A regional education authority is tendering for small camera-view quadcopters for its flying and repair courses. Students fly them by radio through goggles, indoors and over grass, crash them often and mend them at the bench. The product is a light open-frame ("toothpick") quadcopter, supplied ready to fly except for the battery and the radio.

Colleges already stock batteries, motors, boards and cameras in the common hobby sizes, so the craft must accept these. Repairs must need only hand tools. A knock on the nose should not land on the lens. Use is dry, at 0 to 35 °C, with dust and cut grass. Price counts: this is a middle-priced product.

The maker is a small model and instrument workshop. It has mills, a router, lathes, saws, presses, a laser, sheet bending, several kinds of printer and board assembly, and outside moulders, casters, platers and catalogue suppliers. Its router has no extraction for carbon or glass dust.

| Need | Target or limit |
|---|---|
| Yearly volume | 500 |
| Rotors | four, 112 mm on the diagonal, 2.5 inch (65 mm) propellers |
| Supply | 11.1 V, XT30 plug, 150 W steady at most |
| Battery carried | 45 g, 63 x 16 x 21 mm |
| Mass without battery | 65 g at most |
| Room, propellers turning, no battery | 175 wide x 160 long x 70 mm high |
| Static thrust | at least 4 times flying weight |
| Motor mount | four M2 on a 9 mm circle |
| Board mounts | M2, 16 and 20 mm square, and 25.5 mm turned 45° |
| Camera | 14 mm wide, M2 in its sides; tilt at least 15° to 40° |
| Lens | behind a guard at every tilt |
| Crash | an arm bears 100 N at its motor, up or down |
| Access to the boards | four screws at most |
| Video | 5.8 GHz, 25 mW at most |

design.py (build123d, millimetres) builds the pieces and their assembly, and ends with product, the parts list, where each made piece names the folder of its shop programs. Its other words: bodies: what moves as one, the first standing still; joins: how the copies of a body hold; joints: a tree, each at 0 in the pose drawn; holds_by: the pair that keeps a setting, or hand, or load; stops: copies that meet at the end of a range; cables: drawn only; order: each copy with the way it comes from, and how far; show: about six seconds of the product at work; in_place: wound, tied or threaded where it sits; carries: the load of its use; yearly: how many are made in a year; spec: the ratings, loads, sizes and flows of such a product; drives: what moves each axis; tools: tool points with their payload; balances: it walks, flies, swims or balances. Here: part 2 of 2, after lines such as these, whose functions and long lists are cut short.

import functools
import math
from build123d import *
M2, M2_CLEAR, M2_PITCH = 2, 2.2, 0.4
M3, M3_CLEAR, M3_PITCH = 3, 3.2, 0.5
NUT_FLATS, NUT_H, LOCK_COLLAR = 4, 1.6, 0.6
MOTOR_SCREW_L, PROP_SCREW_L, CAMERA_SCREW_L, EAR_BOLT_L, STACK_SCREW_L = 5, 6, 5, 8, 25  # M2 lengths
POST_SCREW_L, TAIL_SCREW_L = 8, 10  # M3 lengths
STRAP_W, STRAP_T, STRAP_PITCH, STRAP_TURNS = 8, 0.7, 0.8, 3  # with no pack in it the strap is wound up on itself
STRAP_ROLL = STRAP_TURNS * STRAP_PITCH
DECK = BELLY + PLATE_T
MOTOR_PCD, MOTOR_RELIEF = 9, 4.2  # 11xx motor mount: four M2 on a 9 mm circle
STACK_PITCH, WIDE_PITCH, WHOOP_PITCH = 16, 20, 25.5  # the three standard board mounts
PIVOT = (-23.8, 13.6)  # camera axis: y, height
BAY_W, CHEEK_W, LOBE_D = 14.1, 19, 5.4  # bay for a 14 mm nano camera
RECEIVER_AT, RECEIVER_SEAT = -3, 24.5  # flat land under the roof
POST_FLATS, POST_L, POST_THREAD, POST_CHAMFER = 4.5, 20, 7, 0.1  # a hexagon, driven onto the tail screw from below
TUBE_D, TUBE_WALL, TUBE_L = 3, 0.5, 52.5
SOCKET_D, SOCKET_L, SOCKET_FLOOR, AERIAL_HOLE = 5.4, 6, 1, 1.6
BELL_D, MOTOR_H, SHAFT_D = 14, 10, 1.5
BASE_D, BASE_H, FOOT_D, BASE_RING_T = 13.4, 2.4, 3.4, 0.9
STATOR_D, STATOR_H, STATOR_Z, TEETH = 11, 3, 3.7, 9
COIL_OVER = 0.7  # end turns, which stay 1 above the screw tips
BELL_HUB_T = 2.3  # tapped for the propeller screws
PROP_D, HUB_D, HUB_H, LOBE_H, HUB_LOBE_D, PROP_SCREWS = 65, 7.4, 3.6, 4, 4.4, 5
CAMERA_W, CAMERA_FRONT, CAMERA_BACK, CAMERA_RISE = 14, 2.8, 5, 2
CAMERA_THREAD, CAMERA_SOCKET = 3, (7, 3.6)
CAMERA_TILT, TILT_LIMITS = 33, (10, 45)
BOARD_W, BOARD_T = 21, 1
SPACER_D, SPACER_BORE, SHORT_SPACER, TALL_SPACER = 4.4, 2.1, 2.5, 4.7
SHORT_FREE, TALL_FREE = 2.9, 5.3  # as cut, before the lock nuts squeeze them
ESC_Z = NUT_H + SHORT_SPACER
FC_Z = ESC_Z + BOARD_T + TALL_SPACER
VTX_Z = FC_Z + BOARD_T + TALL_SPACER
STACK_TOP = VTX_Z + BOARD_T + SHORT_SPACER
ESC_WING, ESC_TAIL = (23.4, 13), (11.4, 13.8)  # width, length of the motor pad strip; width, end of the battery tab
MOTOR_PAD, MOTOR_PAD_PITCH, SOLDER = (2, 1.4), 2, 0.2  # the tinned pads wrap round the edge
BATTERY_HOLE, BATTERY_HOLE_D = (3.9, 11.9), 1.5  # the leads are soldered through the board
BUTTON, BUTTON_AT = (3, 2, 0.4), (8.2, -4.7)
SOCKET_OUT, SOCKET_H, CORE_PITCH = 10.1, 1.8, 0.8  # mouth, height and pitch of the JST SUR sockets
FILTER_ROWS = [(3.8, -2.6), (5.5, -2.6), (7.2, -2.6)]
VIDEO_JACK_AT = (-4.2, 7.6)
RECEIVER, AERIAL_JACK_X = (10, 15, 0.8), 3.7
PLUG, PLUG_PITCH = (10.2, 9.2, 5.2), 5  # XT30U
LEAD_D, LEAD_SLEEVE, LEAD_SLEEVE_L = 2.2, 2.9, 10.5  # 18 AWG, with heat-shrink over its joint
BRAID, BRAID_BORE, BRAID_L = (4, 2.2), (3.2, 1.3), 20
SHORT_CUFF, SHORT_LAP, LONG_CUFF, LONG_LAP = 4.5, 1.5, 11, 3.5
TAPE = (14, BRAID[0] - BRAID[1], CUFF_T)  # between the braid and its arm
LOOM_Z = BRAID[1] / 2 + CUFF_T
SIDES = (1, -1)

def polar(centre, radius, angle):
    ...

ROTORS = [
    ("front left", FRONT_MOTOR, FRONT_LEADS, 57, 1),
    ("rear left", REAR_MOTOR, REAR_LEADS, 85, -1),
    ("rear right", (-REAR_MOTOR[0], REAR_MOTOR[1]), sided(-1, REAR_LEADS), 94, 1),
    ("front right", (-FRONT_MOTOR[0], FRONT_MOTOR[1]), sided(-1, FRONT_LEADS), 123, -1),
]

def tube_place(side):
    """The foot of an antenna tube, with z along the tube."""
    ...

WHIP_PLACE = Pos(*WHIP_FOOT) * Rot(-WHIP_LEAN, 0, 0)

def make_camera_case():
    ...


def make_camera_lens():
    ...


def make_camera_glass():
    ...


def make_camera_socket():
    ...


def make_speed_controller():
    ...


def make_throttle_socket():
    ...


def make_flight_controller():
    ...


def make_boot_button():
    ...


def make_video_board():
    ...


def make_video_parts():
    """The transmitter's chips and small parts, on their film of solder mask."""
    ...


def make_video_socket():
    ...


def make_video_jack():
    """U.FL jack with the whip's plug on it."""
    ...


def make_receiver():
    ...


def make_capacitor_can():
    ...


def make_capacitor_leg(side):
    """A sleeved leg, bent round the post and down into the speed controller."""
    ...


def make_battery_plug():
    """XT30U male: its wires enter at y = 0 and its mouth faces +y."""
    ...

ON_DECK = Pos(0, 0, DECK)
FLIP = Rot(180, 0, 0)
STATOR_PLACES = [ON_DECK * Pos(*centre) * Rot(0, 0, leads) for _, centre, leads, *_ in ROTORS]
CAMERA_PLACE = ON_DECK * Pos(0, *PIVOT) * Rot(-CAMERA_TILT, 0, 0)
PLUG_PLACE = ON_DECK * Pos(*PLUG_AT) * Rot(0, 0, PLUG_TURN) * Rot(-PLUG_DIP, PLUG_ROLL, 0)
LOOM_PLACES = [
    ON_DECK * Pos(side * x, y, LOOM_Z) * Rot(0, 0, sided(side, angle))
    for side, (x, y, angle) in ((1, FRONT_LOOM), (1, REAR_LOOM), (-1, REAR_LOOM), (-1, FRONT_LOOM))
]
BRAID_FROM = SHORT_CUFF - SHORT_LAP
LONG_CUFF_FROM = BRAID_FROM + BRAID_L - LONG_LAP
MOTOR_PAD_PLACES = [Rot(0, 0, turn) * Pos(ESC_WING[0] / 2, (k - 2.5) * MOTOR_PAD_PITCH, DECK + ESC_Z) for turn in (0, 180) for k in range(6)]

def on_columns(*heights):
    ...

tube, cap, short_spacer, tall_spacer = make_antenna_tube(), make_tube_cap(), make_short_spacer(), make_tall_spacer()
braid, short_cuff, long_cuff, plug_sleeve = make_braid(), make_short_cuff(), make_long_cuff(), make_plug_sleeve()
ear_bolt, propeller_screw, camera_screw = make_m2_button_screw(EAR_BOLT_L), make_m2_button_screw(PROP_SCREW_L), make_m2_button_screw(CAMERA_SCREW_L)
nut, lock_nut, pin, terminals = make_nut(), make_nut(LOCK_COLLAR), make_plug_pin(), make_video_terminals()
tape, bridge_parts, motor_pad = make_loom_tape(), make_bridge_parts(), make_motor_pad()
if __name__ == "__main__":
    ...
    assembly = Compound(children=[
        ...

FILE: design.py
        *[place * nut for place in on_columns(0)],  # Foot nut
        *[place * Pos(0, 0, (SHORT_SPACER - SHORT_FREE) / 2) * short_spacer for place in on_columns(NUT_H, VTX_Z + BOARD_T)],  # Short spacer
        *[place * Pos(0, 0, (TALL_SPACER - TALL_FREE) / 2) * tall_spacer for place in on_columns(ESC_Z + BOARD_T, FC_Z + BOARD_T)],  # Tall spacer
        *[place * lock_nut for place in on_columns(STACK_TOP)],  # Stack nut
        Pos(0, 0, DECK + ESC_Z) * make_speed_controller(),  # Speed controller-1
        *[place * bridge_parts for place in (Pos(0, 0, DECK + ESC_Z + BOARD_T), Pos(0, 0, DECK + ESC_Z) * FLIP)],  # Bridge chips
        *[place * motor_pad for place in MOTOR_PAD_PLACES],  # Motor pad
        Pos(0, -SOCKET_OUT, DECK + ESC_Z + BOARD_T) * make_throttle_socket(),  # Throttle socket-1
        Pos(0, 0, DECK + FC_Z) * make_flight_controller(),  # Flight controller-1
        Pos(*BUTTON_AT, DECK + FC_Z + BOARD_T) * make_boot_button(),  # Boot button-1
        Pos(0, 0, DECK + VTX_Z) * make_video_board(),  # Video board-1
        Pos(0, 0, DECK + VTX_Z + BOARD_T) * make_video_parts(),  # Video chips-1
        *[Pos(*place, DECK + VTX_Z + BOARD_T + 0.05) * terminals for place in FILTER_ROWS],  # Video filter row
        Pos(-SOCKET_OUT, 0, DECK + VTX_Z) * make_video_socket(),  # Video socket-1
        Pos(*VIDEO_JACK_AT, DECK + VTX_Z + BOARD_T) * make_video_jack(),  # Video jack-1
        Pos(0, RECEIVER_AT, DECK + RECEIVER_SEAT) * make_receiver(),  # Receiver-1
        CAMERA_PLACE * make_camera_case(),  # Camera case-1
        CAMERA_PLACE * make_camera_lens(),  # Camera lens-1
        CAMERA_PLACE * make_camera_glass(),  # Camera glass-1
        CAMERA_PLACE * make_camera_socket(),  # Camera socket-1
        *[CAMERA_PLACE * Rot(0, side * 90, 0) * Pos(0, 0, CHEEK_W / 2) * camera_screw for side in SIDES],  # Camera screw
        ON_DECK * make_capacitor_can(),  # Capacitor can-1
        ON_DECK * make_capacitor_leg(1),  # Capacitor plus leg-1
        ON_DECK * make_capacitor_leg(-1),  # Capacitor minus leg-1
        PLUG_PLACE * make_battery_plug(),  # Battery plug-1
        *[PLUG_PLACE * Pos(side * PLUG_PITCH / 2, 0, 0) * pin for side in SIDES],  # Plug pin
        PLUG_PLACE * Pos(PLUG_PITCH / 2, 1, 0) * Rot(90, 0, 0) * plug_sleeve,  # Red plug sleeve-1
        PLUG_PLACE * Pos(-PLUG_PITCH / 2, 1, 0) * Rot(90, 0, 0) * plug_sleeve,  # Black plug sleeve-1
        *[place * Pos(BRAID_FROM, 0, 0) * braid for place in LOOM_PLACES],  # Braid
        *[place * Pos(SHORT_CUFF, 0, 0) * Rot(0, 0, 180) * short_cuff for place in LOOM_PLACES],  # Short cuff
        *[place * Pos(LONG_CUFF_FROM, 0, 0) * long_cuff for place in LOOM_PLACES],  # Long cuff
        *[place * Pos((SHORT_CUFF + LONG_CUFF_FROM - TAPE[0]) / 2, 0, -LOOM_Z) * tape for place in LOOM_PLACES],  # Loom tape
    ])


# ---------------------------------------------------------------- wiring
def lead(diameter, finish, *stations):
    """A cable through stations (x, y, height above the plate, direction), on the frame unless a body is named last."""
    return {"d": diameter, "finish": finish, "through": [[body[0] if body else "frame", [x, y, DECK + height], list(way)] for x, y, height, way, *body in stations]}


def station(place, point, way, *body):
    """A station that is given in the frame of a placed piece."""
    start, end = (place * Pos(point)).position, (place * Pos(Vector(point) + Vector(way))).position
    return (start.X, start.Y, start.Z - DECK, tuple(end - start), *body)


RED, BLACK = "#e8403a plastic", "#38363b plastic"
AFT, FORE, RISE, SINK = (0, 1, 0), (0, -1, 0), (0, 0, 1), (0, 0, -1)
LOOM_L = LONG_CUFF_FROM + LONG_CUFF
PHASE_WIRE, PHASE_PITCH = 0.9, 0.95  # 26 AWG silicone
SIGNAL_WIRE, COAX, LOOP_R = 0.39, 0.8, 1.4  # 32 AWG, as the SUR plugs take it
SPARE_Z, SPARE_R, SPARE_PITCH = 18, 1.2, 0.45  # the service loops lie on the video board, and let the canopy lift 35


def phase_wires(index):
    """Three wires from the pads under the speed controller, through the braid, to one motor's winding."""
    x, y = ROTORS[index][1]
    side, end = math.copysign(1, x), math.copysign(1, y)
    wires = []
    for k in range(3):
        across = -side * end * (1 - k) * PHASE_PITCH
        pad = (side * (ESC_WING[0] / 2 - 0.6), end * (k + 0.5) * MOTOR_PAD_PITCH, ESC_Z - SOLDER - PHASE_WIRE / 2, (side * (1.2 - 0.7 * k), end, 0.3 * (k - 2)))
        wires.append(lead(
            PHASE_WIRE, "black rubber", pad,
            *[station(LOOM_PLACES[index], (along, across, 0), (1, 0, 0)) for along in (0.5, LOOM_L / 2, LOOM_L - 0.5)],
            station(STATOR_PLACES[index], (4.4, -across, STATOR_Z - COIL_OVER - PHASE_WIRE / 2), (-1, 0, 0.25)),
        ))
    return wires


def battery_lead(side, finish, *bends):
    x, y = BATTERY_HOLE
    start = (side * x, y, ESC_Z + BOARD_T + LEAD_D / 2, (side * 0.15, 1, 0))
    return lead(LEAD_D, finish, start, *bends, *[station(PLUG_PLACE, (side * PLUG_PITCH / 2, along, 0), AFT) for along in (1 - LEAD_SLEEVE_L, 0)])


def jumper(colour, lower, upper, outward):
    """One core of a lead that loops from a socket to the one above it."""
    lower, upper, outward = Vector(lower), Vector(upper), Vector(outward)
    centre, rise = (lower + upper) / 2 + outward * LOOP_R, Vector(RISE) * LOOP_R
    way = [(lower, outward), (centre - rise, outward), (centre + outward * LOOP_R, RISE), (centre + rise, -outward), (upper, -outward)]
    return lead(SIGNAL_WIRE, f"{colour} plastic", *[(*place, tuple(heading)) for place, heading in way])


def service_loop(x, middle, end, fold):
    """Stations from the flight controller's front (end -1) or rear socket, over the video board to y = fold, and back; the cores close up on x = middle."""
    out, inward = (0, end, 0), (0, -end, 0)
    edge, low, close = end * (SOCKET_OUT + SPARE_R + 0.2), FC_Z + BOARD_T + SOCKET_H / 2, middle + x * SPARE_PITCH / CORE_PITCH
    return [
        (x, end * SOCKET_OUT, low, out), (x, edge, low + SPARE_R + 0.2, RISE), (close, edge, SPARE_Z - SPARE_R, RISE), (close, edge - end * SPARE_R, SPARE_Z, inward),
        (close, fold, SPARE_Z, inward), (close, fold - end * SPARE_R, SPARE_Z + SPARE_R, RISE), (close, fold, SPARE_Z + 2 * SPARE_R, out),
    ]


def signal_leads():
    esc, fc_under = ESC_Z + BOARD_T + SOCKET_H / 2, FC_Z - SOCKET_H / 2
    fc_top, vtx = FC_Z + BOARD_T + SOCKET_H / 2, VTX_Z - SOCKET_H / 2
    radio_y, radio = RECEIVER_AT + RECEIVER[1] / 2, RECEIVER_SEAT - RECEIVER[2] - SOCKET_H / 2
    out, leads = SOCKET_OUT, []
    for k, colour in enumerate(("red", "black", "grey", "black", "white", "white", "white", "white")):
        x = (k - 3.5) * CORE_PITCH
        leads.append(jumper(colour, (x, -out, esc), (x, -out, fc_under), FORE))
    for k, colour in enumerate(("red", "black", "yellow", "white")):
        y = (1.5 - k) * CORE_PITCH
        leads.append(jumper(colour, (-out, y, fc_top), (-out, y, vtx), (-1, 0, 0)))
    for k, colour in enumerate(("red", "black", "yellow")):
        x = (k - 1) * CORE_PITCH
        loop = service_loop(x, 1.6, -1, 7)
        plug = station(CAMERA_PLACE, (x, CAMERA_BACK + SOCKET_H / 2, CAMERA_RISE + CAMERA_W / 2), SINK, "camera")
        leads.append(lead(SIGNAL_WIRE, f"{colour} plastic", *loop, (loop[-1][0], -9, loop[-1][2], FORE), plug))
    for k, colour in enumerate(("red", "black", "yellow", "white")):
        x = (1.5 - k) * CORE_PITCH
        loop = service_loop(x, -0.4, 1, -8)
        turn = [(loop[-1][0], radio_y + 1, loop[-1][2], AFT), (x, radio_y + 1 + SPARE_R, radio - SPARE_R, RISE), (x, radio_y + 1, radio, FORE)]
        leads.append(lead(SIGNAL_WIRE, f"{colour} plastic", *loop, *turn, (x, radio_y, radio, FORE)))
    return leads


def aerial_leads():
    radio_y, radio = RECEIVER_AT + RECEIVER[1] / 2, RECEIVER_SEAT - RECEIVER[2] - 1
    leads = []
    for side in SIDES:
        tube = ON_DECK * tube_place(side)
        leads.append(lead(
            COAX, "grey plastic", (side * AERIAL_JACK_X, radio_y - 0.1, radio, AFT), (side * 2.4, 11.4, 19, SINK),
            (side * 2.4, 11.3, 15, SINK), (side * 3, 14, 11.8, (side * 0.3, 1, -0.1)),
            station(tube, (0, 0, -SOCKET_FLOOR - 0.5), RISE), station(tube, (0, 0, TUBE_L - 2), RISE),
        ))
    jack = (VIDEO_JACK_AT[0], VIDEO_JACK_AT[1] + 2.6, VTX_Z + BOARD_T + 1.4, AFT)
    whip = ON_DECK * WHIP_PLACE
    leads.append(lead(COAX, "black rubber", jack, (-7.6, 13.2, 14.5, (-0.6, 0.2, -1)), (-7.4, 18.5, 8.6, (0.5, 1, -0.3)), (-1.3, 23.4, 7.7, (1, 0.8, -0.1)), station(whip, (0, 0, -SOCKET_FLOOR - 0.5), RISE), station(whip, (0, 0, 0), RISE)))
    return leads


# ---------------------------------------------------------------- product
def copies(name, count, first=1):
    return [f"{name}-{k}" for k in range(first, first + count)]


def thread(male, diameter, pitch, start, end):
    return {"male": male, "d": diameter, "pitch": pitch, "from": list(start), "to": list(end)}


def button_screw(length, grams, patch=True):
    """A nylon patch locks the thread; liquid threadlocker would craze the propellers and the camera's case."""
    return {"bought": f"button head socket screw M2 x {length}{' with nylon locking patch' * patch}", "material": "steel", "finish": "blackened steel", "grams": grams, "threads": [thread(True, M2, M2_PITCH, (0, 0, 0), (0, 0, -length))]}


def unit(name, material, finish, grams, **more):
    return {"bought": name, "material": material, "finish": finish, "grams": grams, **more}


def rotor_parts(k):
    return [f"Motor {part}-{k}" for part in ("bell", "ring", "magnets", "shaft", "clip")] + copies("Bearing inner ring", 2, 2 * k - 1)


def stator_parts(k):
    return [f"Motor {part}-{k}" for part in ("base", "stator", "winding")] + copies("Bearing outer ring", 2, 2 * k - 1)


def put(names, way, travel):
    return {"put": names, "from": list(way), "travel": travel}


def axis_of(place):
    return tuple((place * Pos(0, 0, 1)).position - place.position)


def sleeved_loom(k):
    """The braid and its two cuffs are slid onto a motor's wires, shrunk, and given their tape."""
    outward = Vector(axis_of(LOOM_PLACES[k - 1] * Rot(0, 90, 0)))
    steps = [{"put": [f"Braid-{k}"]}, put([f"Short cuff-{k}"], tuple(-outward), 5), put([f"Long cuff-{k}"], tuple(outward), 8), put([f"Loom tape-{k}"], SINK, 3)]
    return {"group": f"loom {k}", "steps": steps}


VOLTS, RATED_AMPS, PEAK_AMPS, RPM_PER_VOLT, FULL_RPM = 11.1, 3.3, 6, 8000, 42000
# A rotor lifts 27 g in a hover on 1.7 A, and 120 g at full speed on 6 A, where the flight controller limits the throttle to three quarters.
# The currents hold only in the propeller's wash, which carries off a motor's 7 W at about 50 C rise.
MOTOR = f"brushless outrunner motor 1103, {RPM_PER_VOLT} KV, {VOLTS} V {RATED_AMPS} A, {PEAK_AMPS} A peak, N42SH magnets, shaft {SHAFT_D}"
BRIDGE_AMPS = 12
# Bought like the motors: its gate drivers, dead time, start-up current ramp and stall cut-off are the maker's own
BRIDGES = f"4-in-1 brushless speed controller module, 16 x 16 mount, 2 to 4 cells, {BRIDGE_AMPS} A a motor, 15 A peak, with gate drivers, current sensor and stall cut-off"
CAMERA = "nano FPV camera 14 x 14, 5 V 0.5 W"
VIDEO = "video transmitter module 5.8 GHz 25 mW, 16 x 16 mount, 5 V 0.8 W"
CAPACITOR = "electrolytic capacitor 220 uF 25 V, 8 x 9, sleeved legs"
XT30 = "XT30U male battery plug, sold on its leads, 15 A, 30 A peak"
PROPELLERS = ["Propeller CCW-1", "Propeller CW-1", "Propeller CCW-2", "Propeller CW-2"]
CAMERA_PARTS = ["Camera case-1", "Camera lens-1", "Camera glass-1", "Camera socket-1"]
VIDEO_PARTS = ["Video board-1", "Video chips-1", *copies("Video filter row", 3), "Video socket-1", "Video jack-1"]
BRIDGE_PARTS = ["Speed controller-1", *copies("Bridge chips", 2), *copies("Motor pad", 12), "Throttle socket-1"]
PLUG_PARTS = ["Battery plug-1", *copies("Plug pin", 2), "Red plug sleeve-1", "Black plug sleeve-1"]
CAPACITOR_PARTS = ["Capacitor can-1", "Capacitor plus leg-1", "Capacitor minus leg-1"]
CAMERA_AXIS = [0, PIVOT[0], DECK + PIVOT[1]]
TORQUE_PER_AMP = 60 / (2 * math.pi * RPM_PER_VOLT)  # N m


def spin(front_left, rear_left, rear_right, front_right):
    """Turns of each rotor, in its own sense, as joint angles."""
    return {name: 360 * turns * sense for (name, *_, sense), turns in zip(ROTORS, (front_left, rear_left, rear_right, front_right))}


product = {
    "name": "Toothpick FPV quadcopter",
    "yearly": 500,
    "pieces": {
        "Main plate": {"folder": "main_plate", "material": "phenolic laminate", "finish": "#2a292d plastic"},
        "Battery pad": {"folder": "battery_pad", "material": "rubber EPDM", "finish": "black rubber"},
        "Battery strap": unit(f"hook-and-loop battery strap {STRAP_W} x 125", "fabric", "black fabric", 0.4, flexible=True),
        "Canopy": {"folder": "canopy", "material": "PA12", "finish": "#434145 plastic"},
        "Rear post": {"folder": "rear_post", "material": "aluminium 6061-T6", "finish": "black anodised", "threads": [thread(False, M3, M3_PITCH, (0, 0, 0), (0, 0, POST_THREAD)), thread(False, M3, M3_PITCH, (0, 0, POST_L), (0, 0, POST_L - POST_THREAD))]},
        "Antenna holder": {"folder": "antenna_holder", "material": "PA12", "finish": "black plastic"},
        "Antenna tube": {"folder": "antenna_tube", "material": "TPU", "finish": "black plastic"},
        "Tube cap": unit(f"soft end cap for {TUBE_D} mm tube", "TPE", "black plastic", 0.18),
        **{f"Propeller {sense}": unit(f"propeller {PROP_D} mm, two blades, 38 mm pitch, {sense}, for a {SHAFT_D} shaft and two M2", "PC", "#9d858c plastic", 0.4) for sense in ("CCW", "CW")},
        "Short spacer": {"folder": "short_spacer", "material": "silicone", "finish": "#2f7fe8 plastic"},
        "Tall spacer": {"folder": "tall_spacer", "material": "silicone", "finish": "#2f7fe8 plastic"},
        "Flight controller": {"folder": "flight_controller", "material": "FR4", "finish": "#16405f plastic"},
        "Speed controller": unit(BRIDGES, "FR4", "#16405f plastic", 1.4),
        "Bridge chips": unit(BRIDGES, "epoxy", "black plastic", 0.3),
        "Motor pad": unit(BRIDGES, "copper", "tin", 0.01),
        "Throttle socket": unit(BRIDGES, "PA6", "white plastic", 0.06),
        "Motor base": unit(MOTOR, "aluminium 7075", "black anodised", 0.5, threads=[thread(False, M2, M2_PITCH, (*hole, 0), (*hole, BASE_H)) for hole in (polar((0, 0), MOTOR_PCD / 2, 45 + 90 * k) for k in range(4))]),
        "Motor stator": unit(MOTOR, "silicon steel", "#55605a paint", 0.85),
        "Motor winding": unit(MOTOR, "copper", "copper", 0.5),
        "Bearing outer ring": unit(MOTOR, "steel", "steel", 0.1),
        "Bearing inner ring": unit(MOTOR, "steel", "steel", 0.03),
        "Motor bell": unit(MOTOR, "aluminium 7075", "black anodised", 0.35, threads=[thread(False, M2, M2_PITCH, (side * PROP_SCREWS / 2, 0, MOTOR_H), (side * PROP_SCREWS / 2, 0, MOTOR_H - BELL_HUB_T)) for side in SIDES]),
        "Motor ring": unit(MOTOR, "steel", "#3a383d paint", 0.99),
        "Motor magnets": unit(MOTOR, "neodymium", "nickel", 0.49),
        "Motor shaft": unit(MOTOR, "steel", "steel", 0.2),
        "Motor clip": unit(MOTOR, "steel", "blackened steel", 0.01),
        "Camera case": unit(CAMERA, "ABS", "black plastic", 1.3, threads=[thread(False, M2, M2_PITCH, (side * CAMERA_W / 2, 0, 0), (side * (CAMERA_W / 2 - CAMERA_THREAD), 0, 0)) for side in SIDES]),
        "Camera lens": unit(CAMERA, "aluminium", "black anodised", 1.2),
        "Camera glass": unit(CAMERA, "glass", "#37444d plastic", 0.15),
        "Camera socket": unit(CAMERA, "PA6", "white plastic", 0.05),
        "Boot button": unit("tactile switch KXT3, 3 x 2 x 0.6", "brass", "brass", 0.01),
        "Video board": unit(VIDEO, "FR4", "#16405f plastic", 1.0),
        "Video chips": unit(VIDEO, "epoxy", "black plastic", 0.2),
        "Video filter row": unit(VIDEO, "ceramic", "#c9b79c plastic", 0.01),
        "Video socket": unit(VIDEO, "PA6", "white plastic", 0.04),
        "Video jack": unit(VIDEO, "brass", "brass", 0.05),
        "Video whip": unit("sleeved dipole aerial 5.8 GHz with U.FL lead", "TPE", "#2d2b30 plastic", 0.5),  # rubbery heat-shrink over coax and brass: the jacket takes half of the barbs' bite, the slit socket the rest
        "Receiver": unit("radio receiver module 2.4 GHz, two aerials, 5 V 0.2 W", "FR4", "#1c2a22 plastic", 0.8),
        "Capacitor can": unit(CAPACITOR, "aluminium", "#4f9c9a plastic", 0.85),
        "Capacitor plus leg": unit(CAPACITOR, "copper", "black rubber", 0.06),
        "Capacitor minus leg": unit(CAPACITOR, "copper", "black rubber", 0.06),
        "Battery plug": unit(XT30, "PA6", "#f6d32d plastic", 0.3),
        "Plug pin": unit(XT30, "brass", "brass", 0.25),
        "Red plug sleeve": unit(XT30, "polyolefin", RED, 0.03),
        "Black plug sleeve": unit(XT30, "polyolefin", BLACK, 0.03),
        "Braid": unit(f"braided PET cable sleeve {BRAID[0]} mm, cut {BRAID_L} long", "fabric", "black fabric", 0.05),
        "Short cuff": unit(f"heat-shrink tube 4.8 mm 3:1, adhesive-lined, cut {SHORT_CUFF} long", "polyolefin", BLACK, 0.02),
        "Long cuff": unit(f"heat-shrink tube 4.8 mm 3:1, adhesive-lined, cut {LONG_CUFF} long", "polyolefin", BLACK, 0.05),
        "Loom tape": unit(f"double-sided acrylic tape, cut {TAPE[0]} long", "acrylic", "black plastic", 0.01),
        "Post screw": unit(f"wafer head socket screw M3 x {POST_SCREW_L} with nylon locking patch", "steel", "blackened steel", 0.55, threads=[thread(True, M3, M3_PITCH, (0, 0, 0), (0, 0, -POST_SCREW_L))]),
        "Tail screw": {"bought": f"ISO7380 M3x{TAIL_SCREW_L}", "finish": "blackened steel"},
        "Motor screw": button_screw(MOTOR_SCREW_L, 0.17),
        "Ear nut": {"bought": "ISO4032 M2", "finish": "blackened steel"},
        "Foot nut": {"bought": "ISO4032 M2", "finish": "blackened steel"},
        "Stack nut": {"bought": "ISO10511 M2", "finish": "zinc steel"},
        "Ear bolt": button_screw(EAR_BOLT_L, 0.24),
        "Propeller screw": button_screw(PROP_SCREW_L, 0.19),
        "Camera screw": button_screw(CAMERA_SCREW_L, 0.17),  # as long as the camera's own tapped holes allow
        "Stack screw": button_screw(STACK_SCREW_L, 0.58, patch=False),
    },
    "bodies": {
        "frame": ["Main plate-1"],
        **{f"{name} rotor": [*rotor_parts(k), PROPELLERS[k - 1], *copies("Propeller screw", 2, 2 * k - 1)] for k, (name, *_) in enumerate(ROTORS, 1)},
        "camera": [*CAMERA_PARTS, *copies("Camera screw", 2)],
    },
    "joins": [
        *[[f"Antenna tube-{k}", "Antenna holder-1", "press"] for k in (1, 2)],
        *[[f"Tube cap-{k}", f"Antenna tube-{k}", "press"] for k in (1, 2)],
        ["Video whip-1", "Antenna holder-1", "press"],
        ["Receiver-1", "Canopy-1", "glue"],  # double-sided tape
        *[[f"{length} cuff-{k}", f"Braid-{k}", "crimp"] for length in ("Short", "Long") for k in range(1, 5)],  # shrunk on by heat
        *[[f"Loom tape-{k}", piece, "glue"] for k in range(1, 5) for piece in (f"Braid-{k}", "Main plate-1")],
        ["Battery pad-1", "Main plate-1", "glue"],  # by its self-adhesive back
        ["Battery strap-1", "Main plate-1", "tie"],
        *[[leg, "Speed controller-1", "solder"] for leg in CAPACITOR_PARTS[1:]],
        ["Boot button-1", "Flight controller-1", "solder"],
    ],
    "joints": [
        *[{"name": name, "type": "hinge", "on": "frame", "moves": f"{name} rotor", "at": [*centre, DECK + STATOR_Z], "axis": [0, 0, 1]} for name, centre, *_ in ROTORS],
        {"name": "camera tilt", "type": "hinge", "on": "frame", "moves": "camera", "at": CAMERA_AXIS, "axis": [-1, 0, 0], "range": [limit - CAMERA_TILT for limit in TILT_LIMITS], "holds_by": ["Camera screw-1", "Canopy-1"]},
    ],
    "stops": [{"joint": "camera tilt", "at": limit - CAMERA_TILT, "between": ["Camera case-1", "Canopy-1"]} for limit in TILT_LIMITS],
    "drives": [
        {"joint": name, "by": [f"Motor stator-{k}", f"Motor magnets-{k}"], "rated": round(RATED_AMPS * TORQUE_PER_AMP, 4), "peak": round(PEAK_AMPS * TORQUE_PER_AMP, 4), "speed": 6 * FULL_RPM, "brake": False}
        for k, (name, *_) in enumerate(ROTORS, 1)
    ],
    "tools": [{"on": "Battery pad-1", "at": [0, 0, STRAP_ROLL], "payload_kg": 0.045}],  # the flight battery, 63 x 16 x 21, which is sold apart
    "balances": True,
    # Supply rails
    #   VBAT  three-cell pack, 11.1 V (12.6 full), 13 A steady and 24 A peak: XT30 plug, 18 AWG leads, plated holes and capacitor on the speed controller.
    #         As on all such craft the motors' supply has no fuse; 0.3 A at most goes on by the eight-core lead (0.5 A a contact) to the flight controller's 0.5 A fuse
    #   5 V   step-down converter on the flight controller, 1 A: camera 0.1 A, video transmitter 0.16 A, receiver 0.04 A, pads for a buzzer 0.03 A
    #   3.3 V regulator on the flight controller, 0.11 A of its 0.5: processor, gyro and on-screen display
    # Loads and sensors
    #   each motor: one 12 A channel of the speed controller for its 6 A peak, three 26 AWG wires in the braid on its arm; no brake or encoder,
    #         the rotor's place is read from the same wires, and a jammed rotor is switched off; its throttle comes on one white core of the eight-core lead
    #   current sensor: on the speed controller, by the grey core to the flight controller, which holds the throttle back at 24 A
    # camera: three-core lead to the flight controller's front socket, the four-core lead and the transmitter to the whip
    #   receiver: four-core lead to the flight controller's rear socket, control in and telemetry out; its two aerials run up the tubes
    #   stop: the disarm switch on the pilot's radio, or loss of signal, turns all bridges off; the plug is the isolator
    "cables": [
        *[wire for index in range(4) for wire in phase_wires(index)],
        battery_lead(1, RED, (7.2, 25.9, 6.2, (0.15, 1, 0)), (7.6, 34.5, 7, (0, 1, 0.25)), (8.4, 43.5, 9.3, (0.3, 1, 0.15))),
        battery_lead(-1, BLACK, (-5.8, 25.1, 5, (-0.1, 1, -0.1)), (-4.6, 41.5, 4.6, (0.3, 1, 0.15)), (1.2, 48.5, 7.6, (1, 0.7, 0.7))),
        *signal_leads(),
        *aerial_leads(),
    ],
    "order": [
        {"put": ["Main plate-1"]},
        put(["Battery pad-1"], SINK, 5),
        {"put": ["Battery strap-1"], "in_place": "wound"},
        put(copies("Stack screw", 4), SINK, 25),
        put(copies("Foot nut", 4), RISE, 24),  # with threadlocker
        put(copies("Short spacer", 4), RISE, 22),
        # The power harness is soldered in a jig, with the speed controller's underside up and free: capacitor, battery lead, and the twelve sleeved motor wires.
        # It comes to the plate as one, and its looms and motors are then laid on the arms.
        *[sleeved_loom(k) for k in range(1, 5)],
        {"group": "power", "steps": [{"put": BRIDGE_PARTS}, put(CAPACITOR_PARTS, RISE, 8)]},
        put(["@power"], RISE, 22),
        put(PLUG_PARTS, RISE, 15),
        *[put([f"@loom {k}"], RISE, 15) for k in range(1, 5)],
        *[put(stator_parts(k) + rotor_parts(k), RISE, 10) for k in range(1, 5)],
        put(copies("Motor screw", 16), SINK, 10),
        put(copies("Tall spacer", 4), RISE, 20),
        {"group": "controller", "steps": [{"put": ["Flight controller-1"]}, put(["Boot button-1"], RISE, 4)]},
        put(["@controller"], RISE, 15),
        put(copies("Tall spacer", 4, 5), RISE, 15),
        put(VIDEO_PARTS, RISE, 12),
        put(copies("Short spacer", 4, 5), RISE, 8),
        put(copies("Stack nut", 4), RISE, 6),
        {"group": "aerials", "steps": [
            {"put": ["Antenna holder-1"]},
            *[put([f"Antenna tube-{k}"], axis_of(tube_place(side)), 12) for k, side in enumerate(SIDES, 1)],
            *[put([f"Tube cap-{k}"], axis_of(tube_place(side)), 15) for k, side in enumerate(SIDES, 1)],
        ]},
        # The head is built on the bench, where the aerials are pressed onto the receiver, and stays whole in service.
        {"group": "head", "steps": [
            {"put": ["Canopy-1"]},
            put(["Receiver-1"], SINK, 25),
            {"put": CAMERA_PARTS, "path": [list(Vector(axis_of(CAMERA_PLACE)) * 2), list(Vector(axis_of(CAMERA_PLACE * Rot(-90, 0, 0))) * 30)]},  # the lens passes over the tilt stops
            *[put([f"Camera screw-{k}"], (side, 0, 0), 8) for k, side in enumerate(SIDES, 1)],
            put(["@aerials"], SINK, 40),
            put(["Tail screw-1"], RISE, 12),  # with threadlocker; it is not turned, but held by an angle key that stands square under the fin
            put(["Rear post-1"], SINK, 15),  # driven onto the tail screw by a straight socket
        ]},
        put(["@head"], RISE, 60),  # it halts 30 up, where its two leads are plugged into the flight controller from the open front and rear
        put(["Post screw-1"], SINK, 12),
        put(copies("Ear bolt", 2), SINK, 12),
        put(copies("Ear nut", 2), RISE, 5),
        put(["Video whip-1"], axis_of(WHIP_PLACE), 6),  # it hangs on its lead, which was plugged onto the transmitter before the head came
        put(PROPELLERS, RISE, 10),
        put(copies("Propeller screw", 8), RISE, 10),
    ],
    "show": [
        {"move": {"camera tilt": TILT_LIMITS[0] - CAMERA_TILT}, "seconds": 0.7},
        {"move": {"camera tilt": TILT_LIMITS[1] - CAMERA_TILT}, "seconds": 0.8},
        {"move": {"camera tilt": 0, **spin(1, 1, 1, 1)}, "seconds": 1, "steady": True},
        {"move": spin(5, 5, 5, 5), "seconds": 1.4, "steady": True},
        {"move": spin(8, 10, 10, 8), "seconds": 1.2, "steady": True},
        {"move": spin(13, 13, 15, 11), "seconds": 1.2, "steady": True},
    ],
    "carries": [{"on": ["Battery strap-1"], "newtons": 0.45}],
    "spec": {
        "grams": 63,  # with the plate in carbon
        "volts": VOLTS,
        "watts": 150,
        "mates": [["Main plate-1", f"holes {STACK_PITCH}"], ["Main plate-1", f"holes {WIDE_PITCH}"], ["Main plate-1", f"PCD {MOTOR_PCD}"]],
    },
}
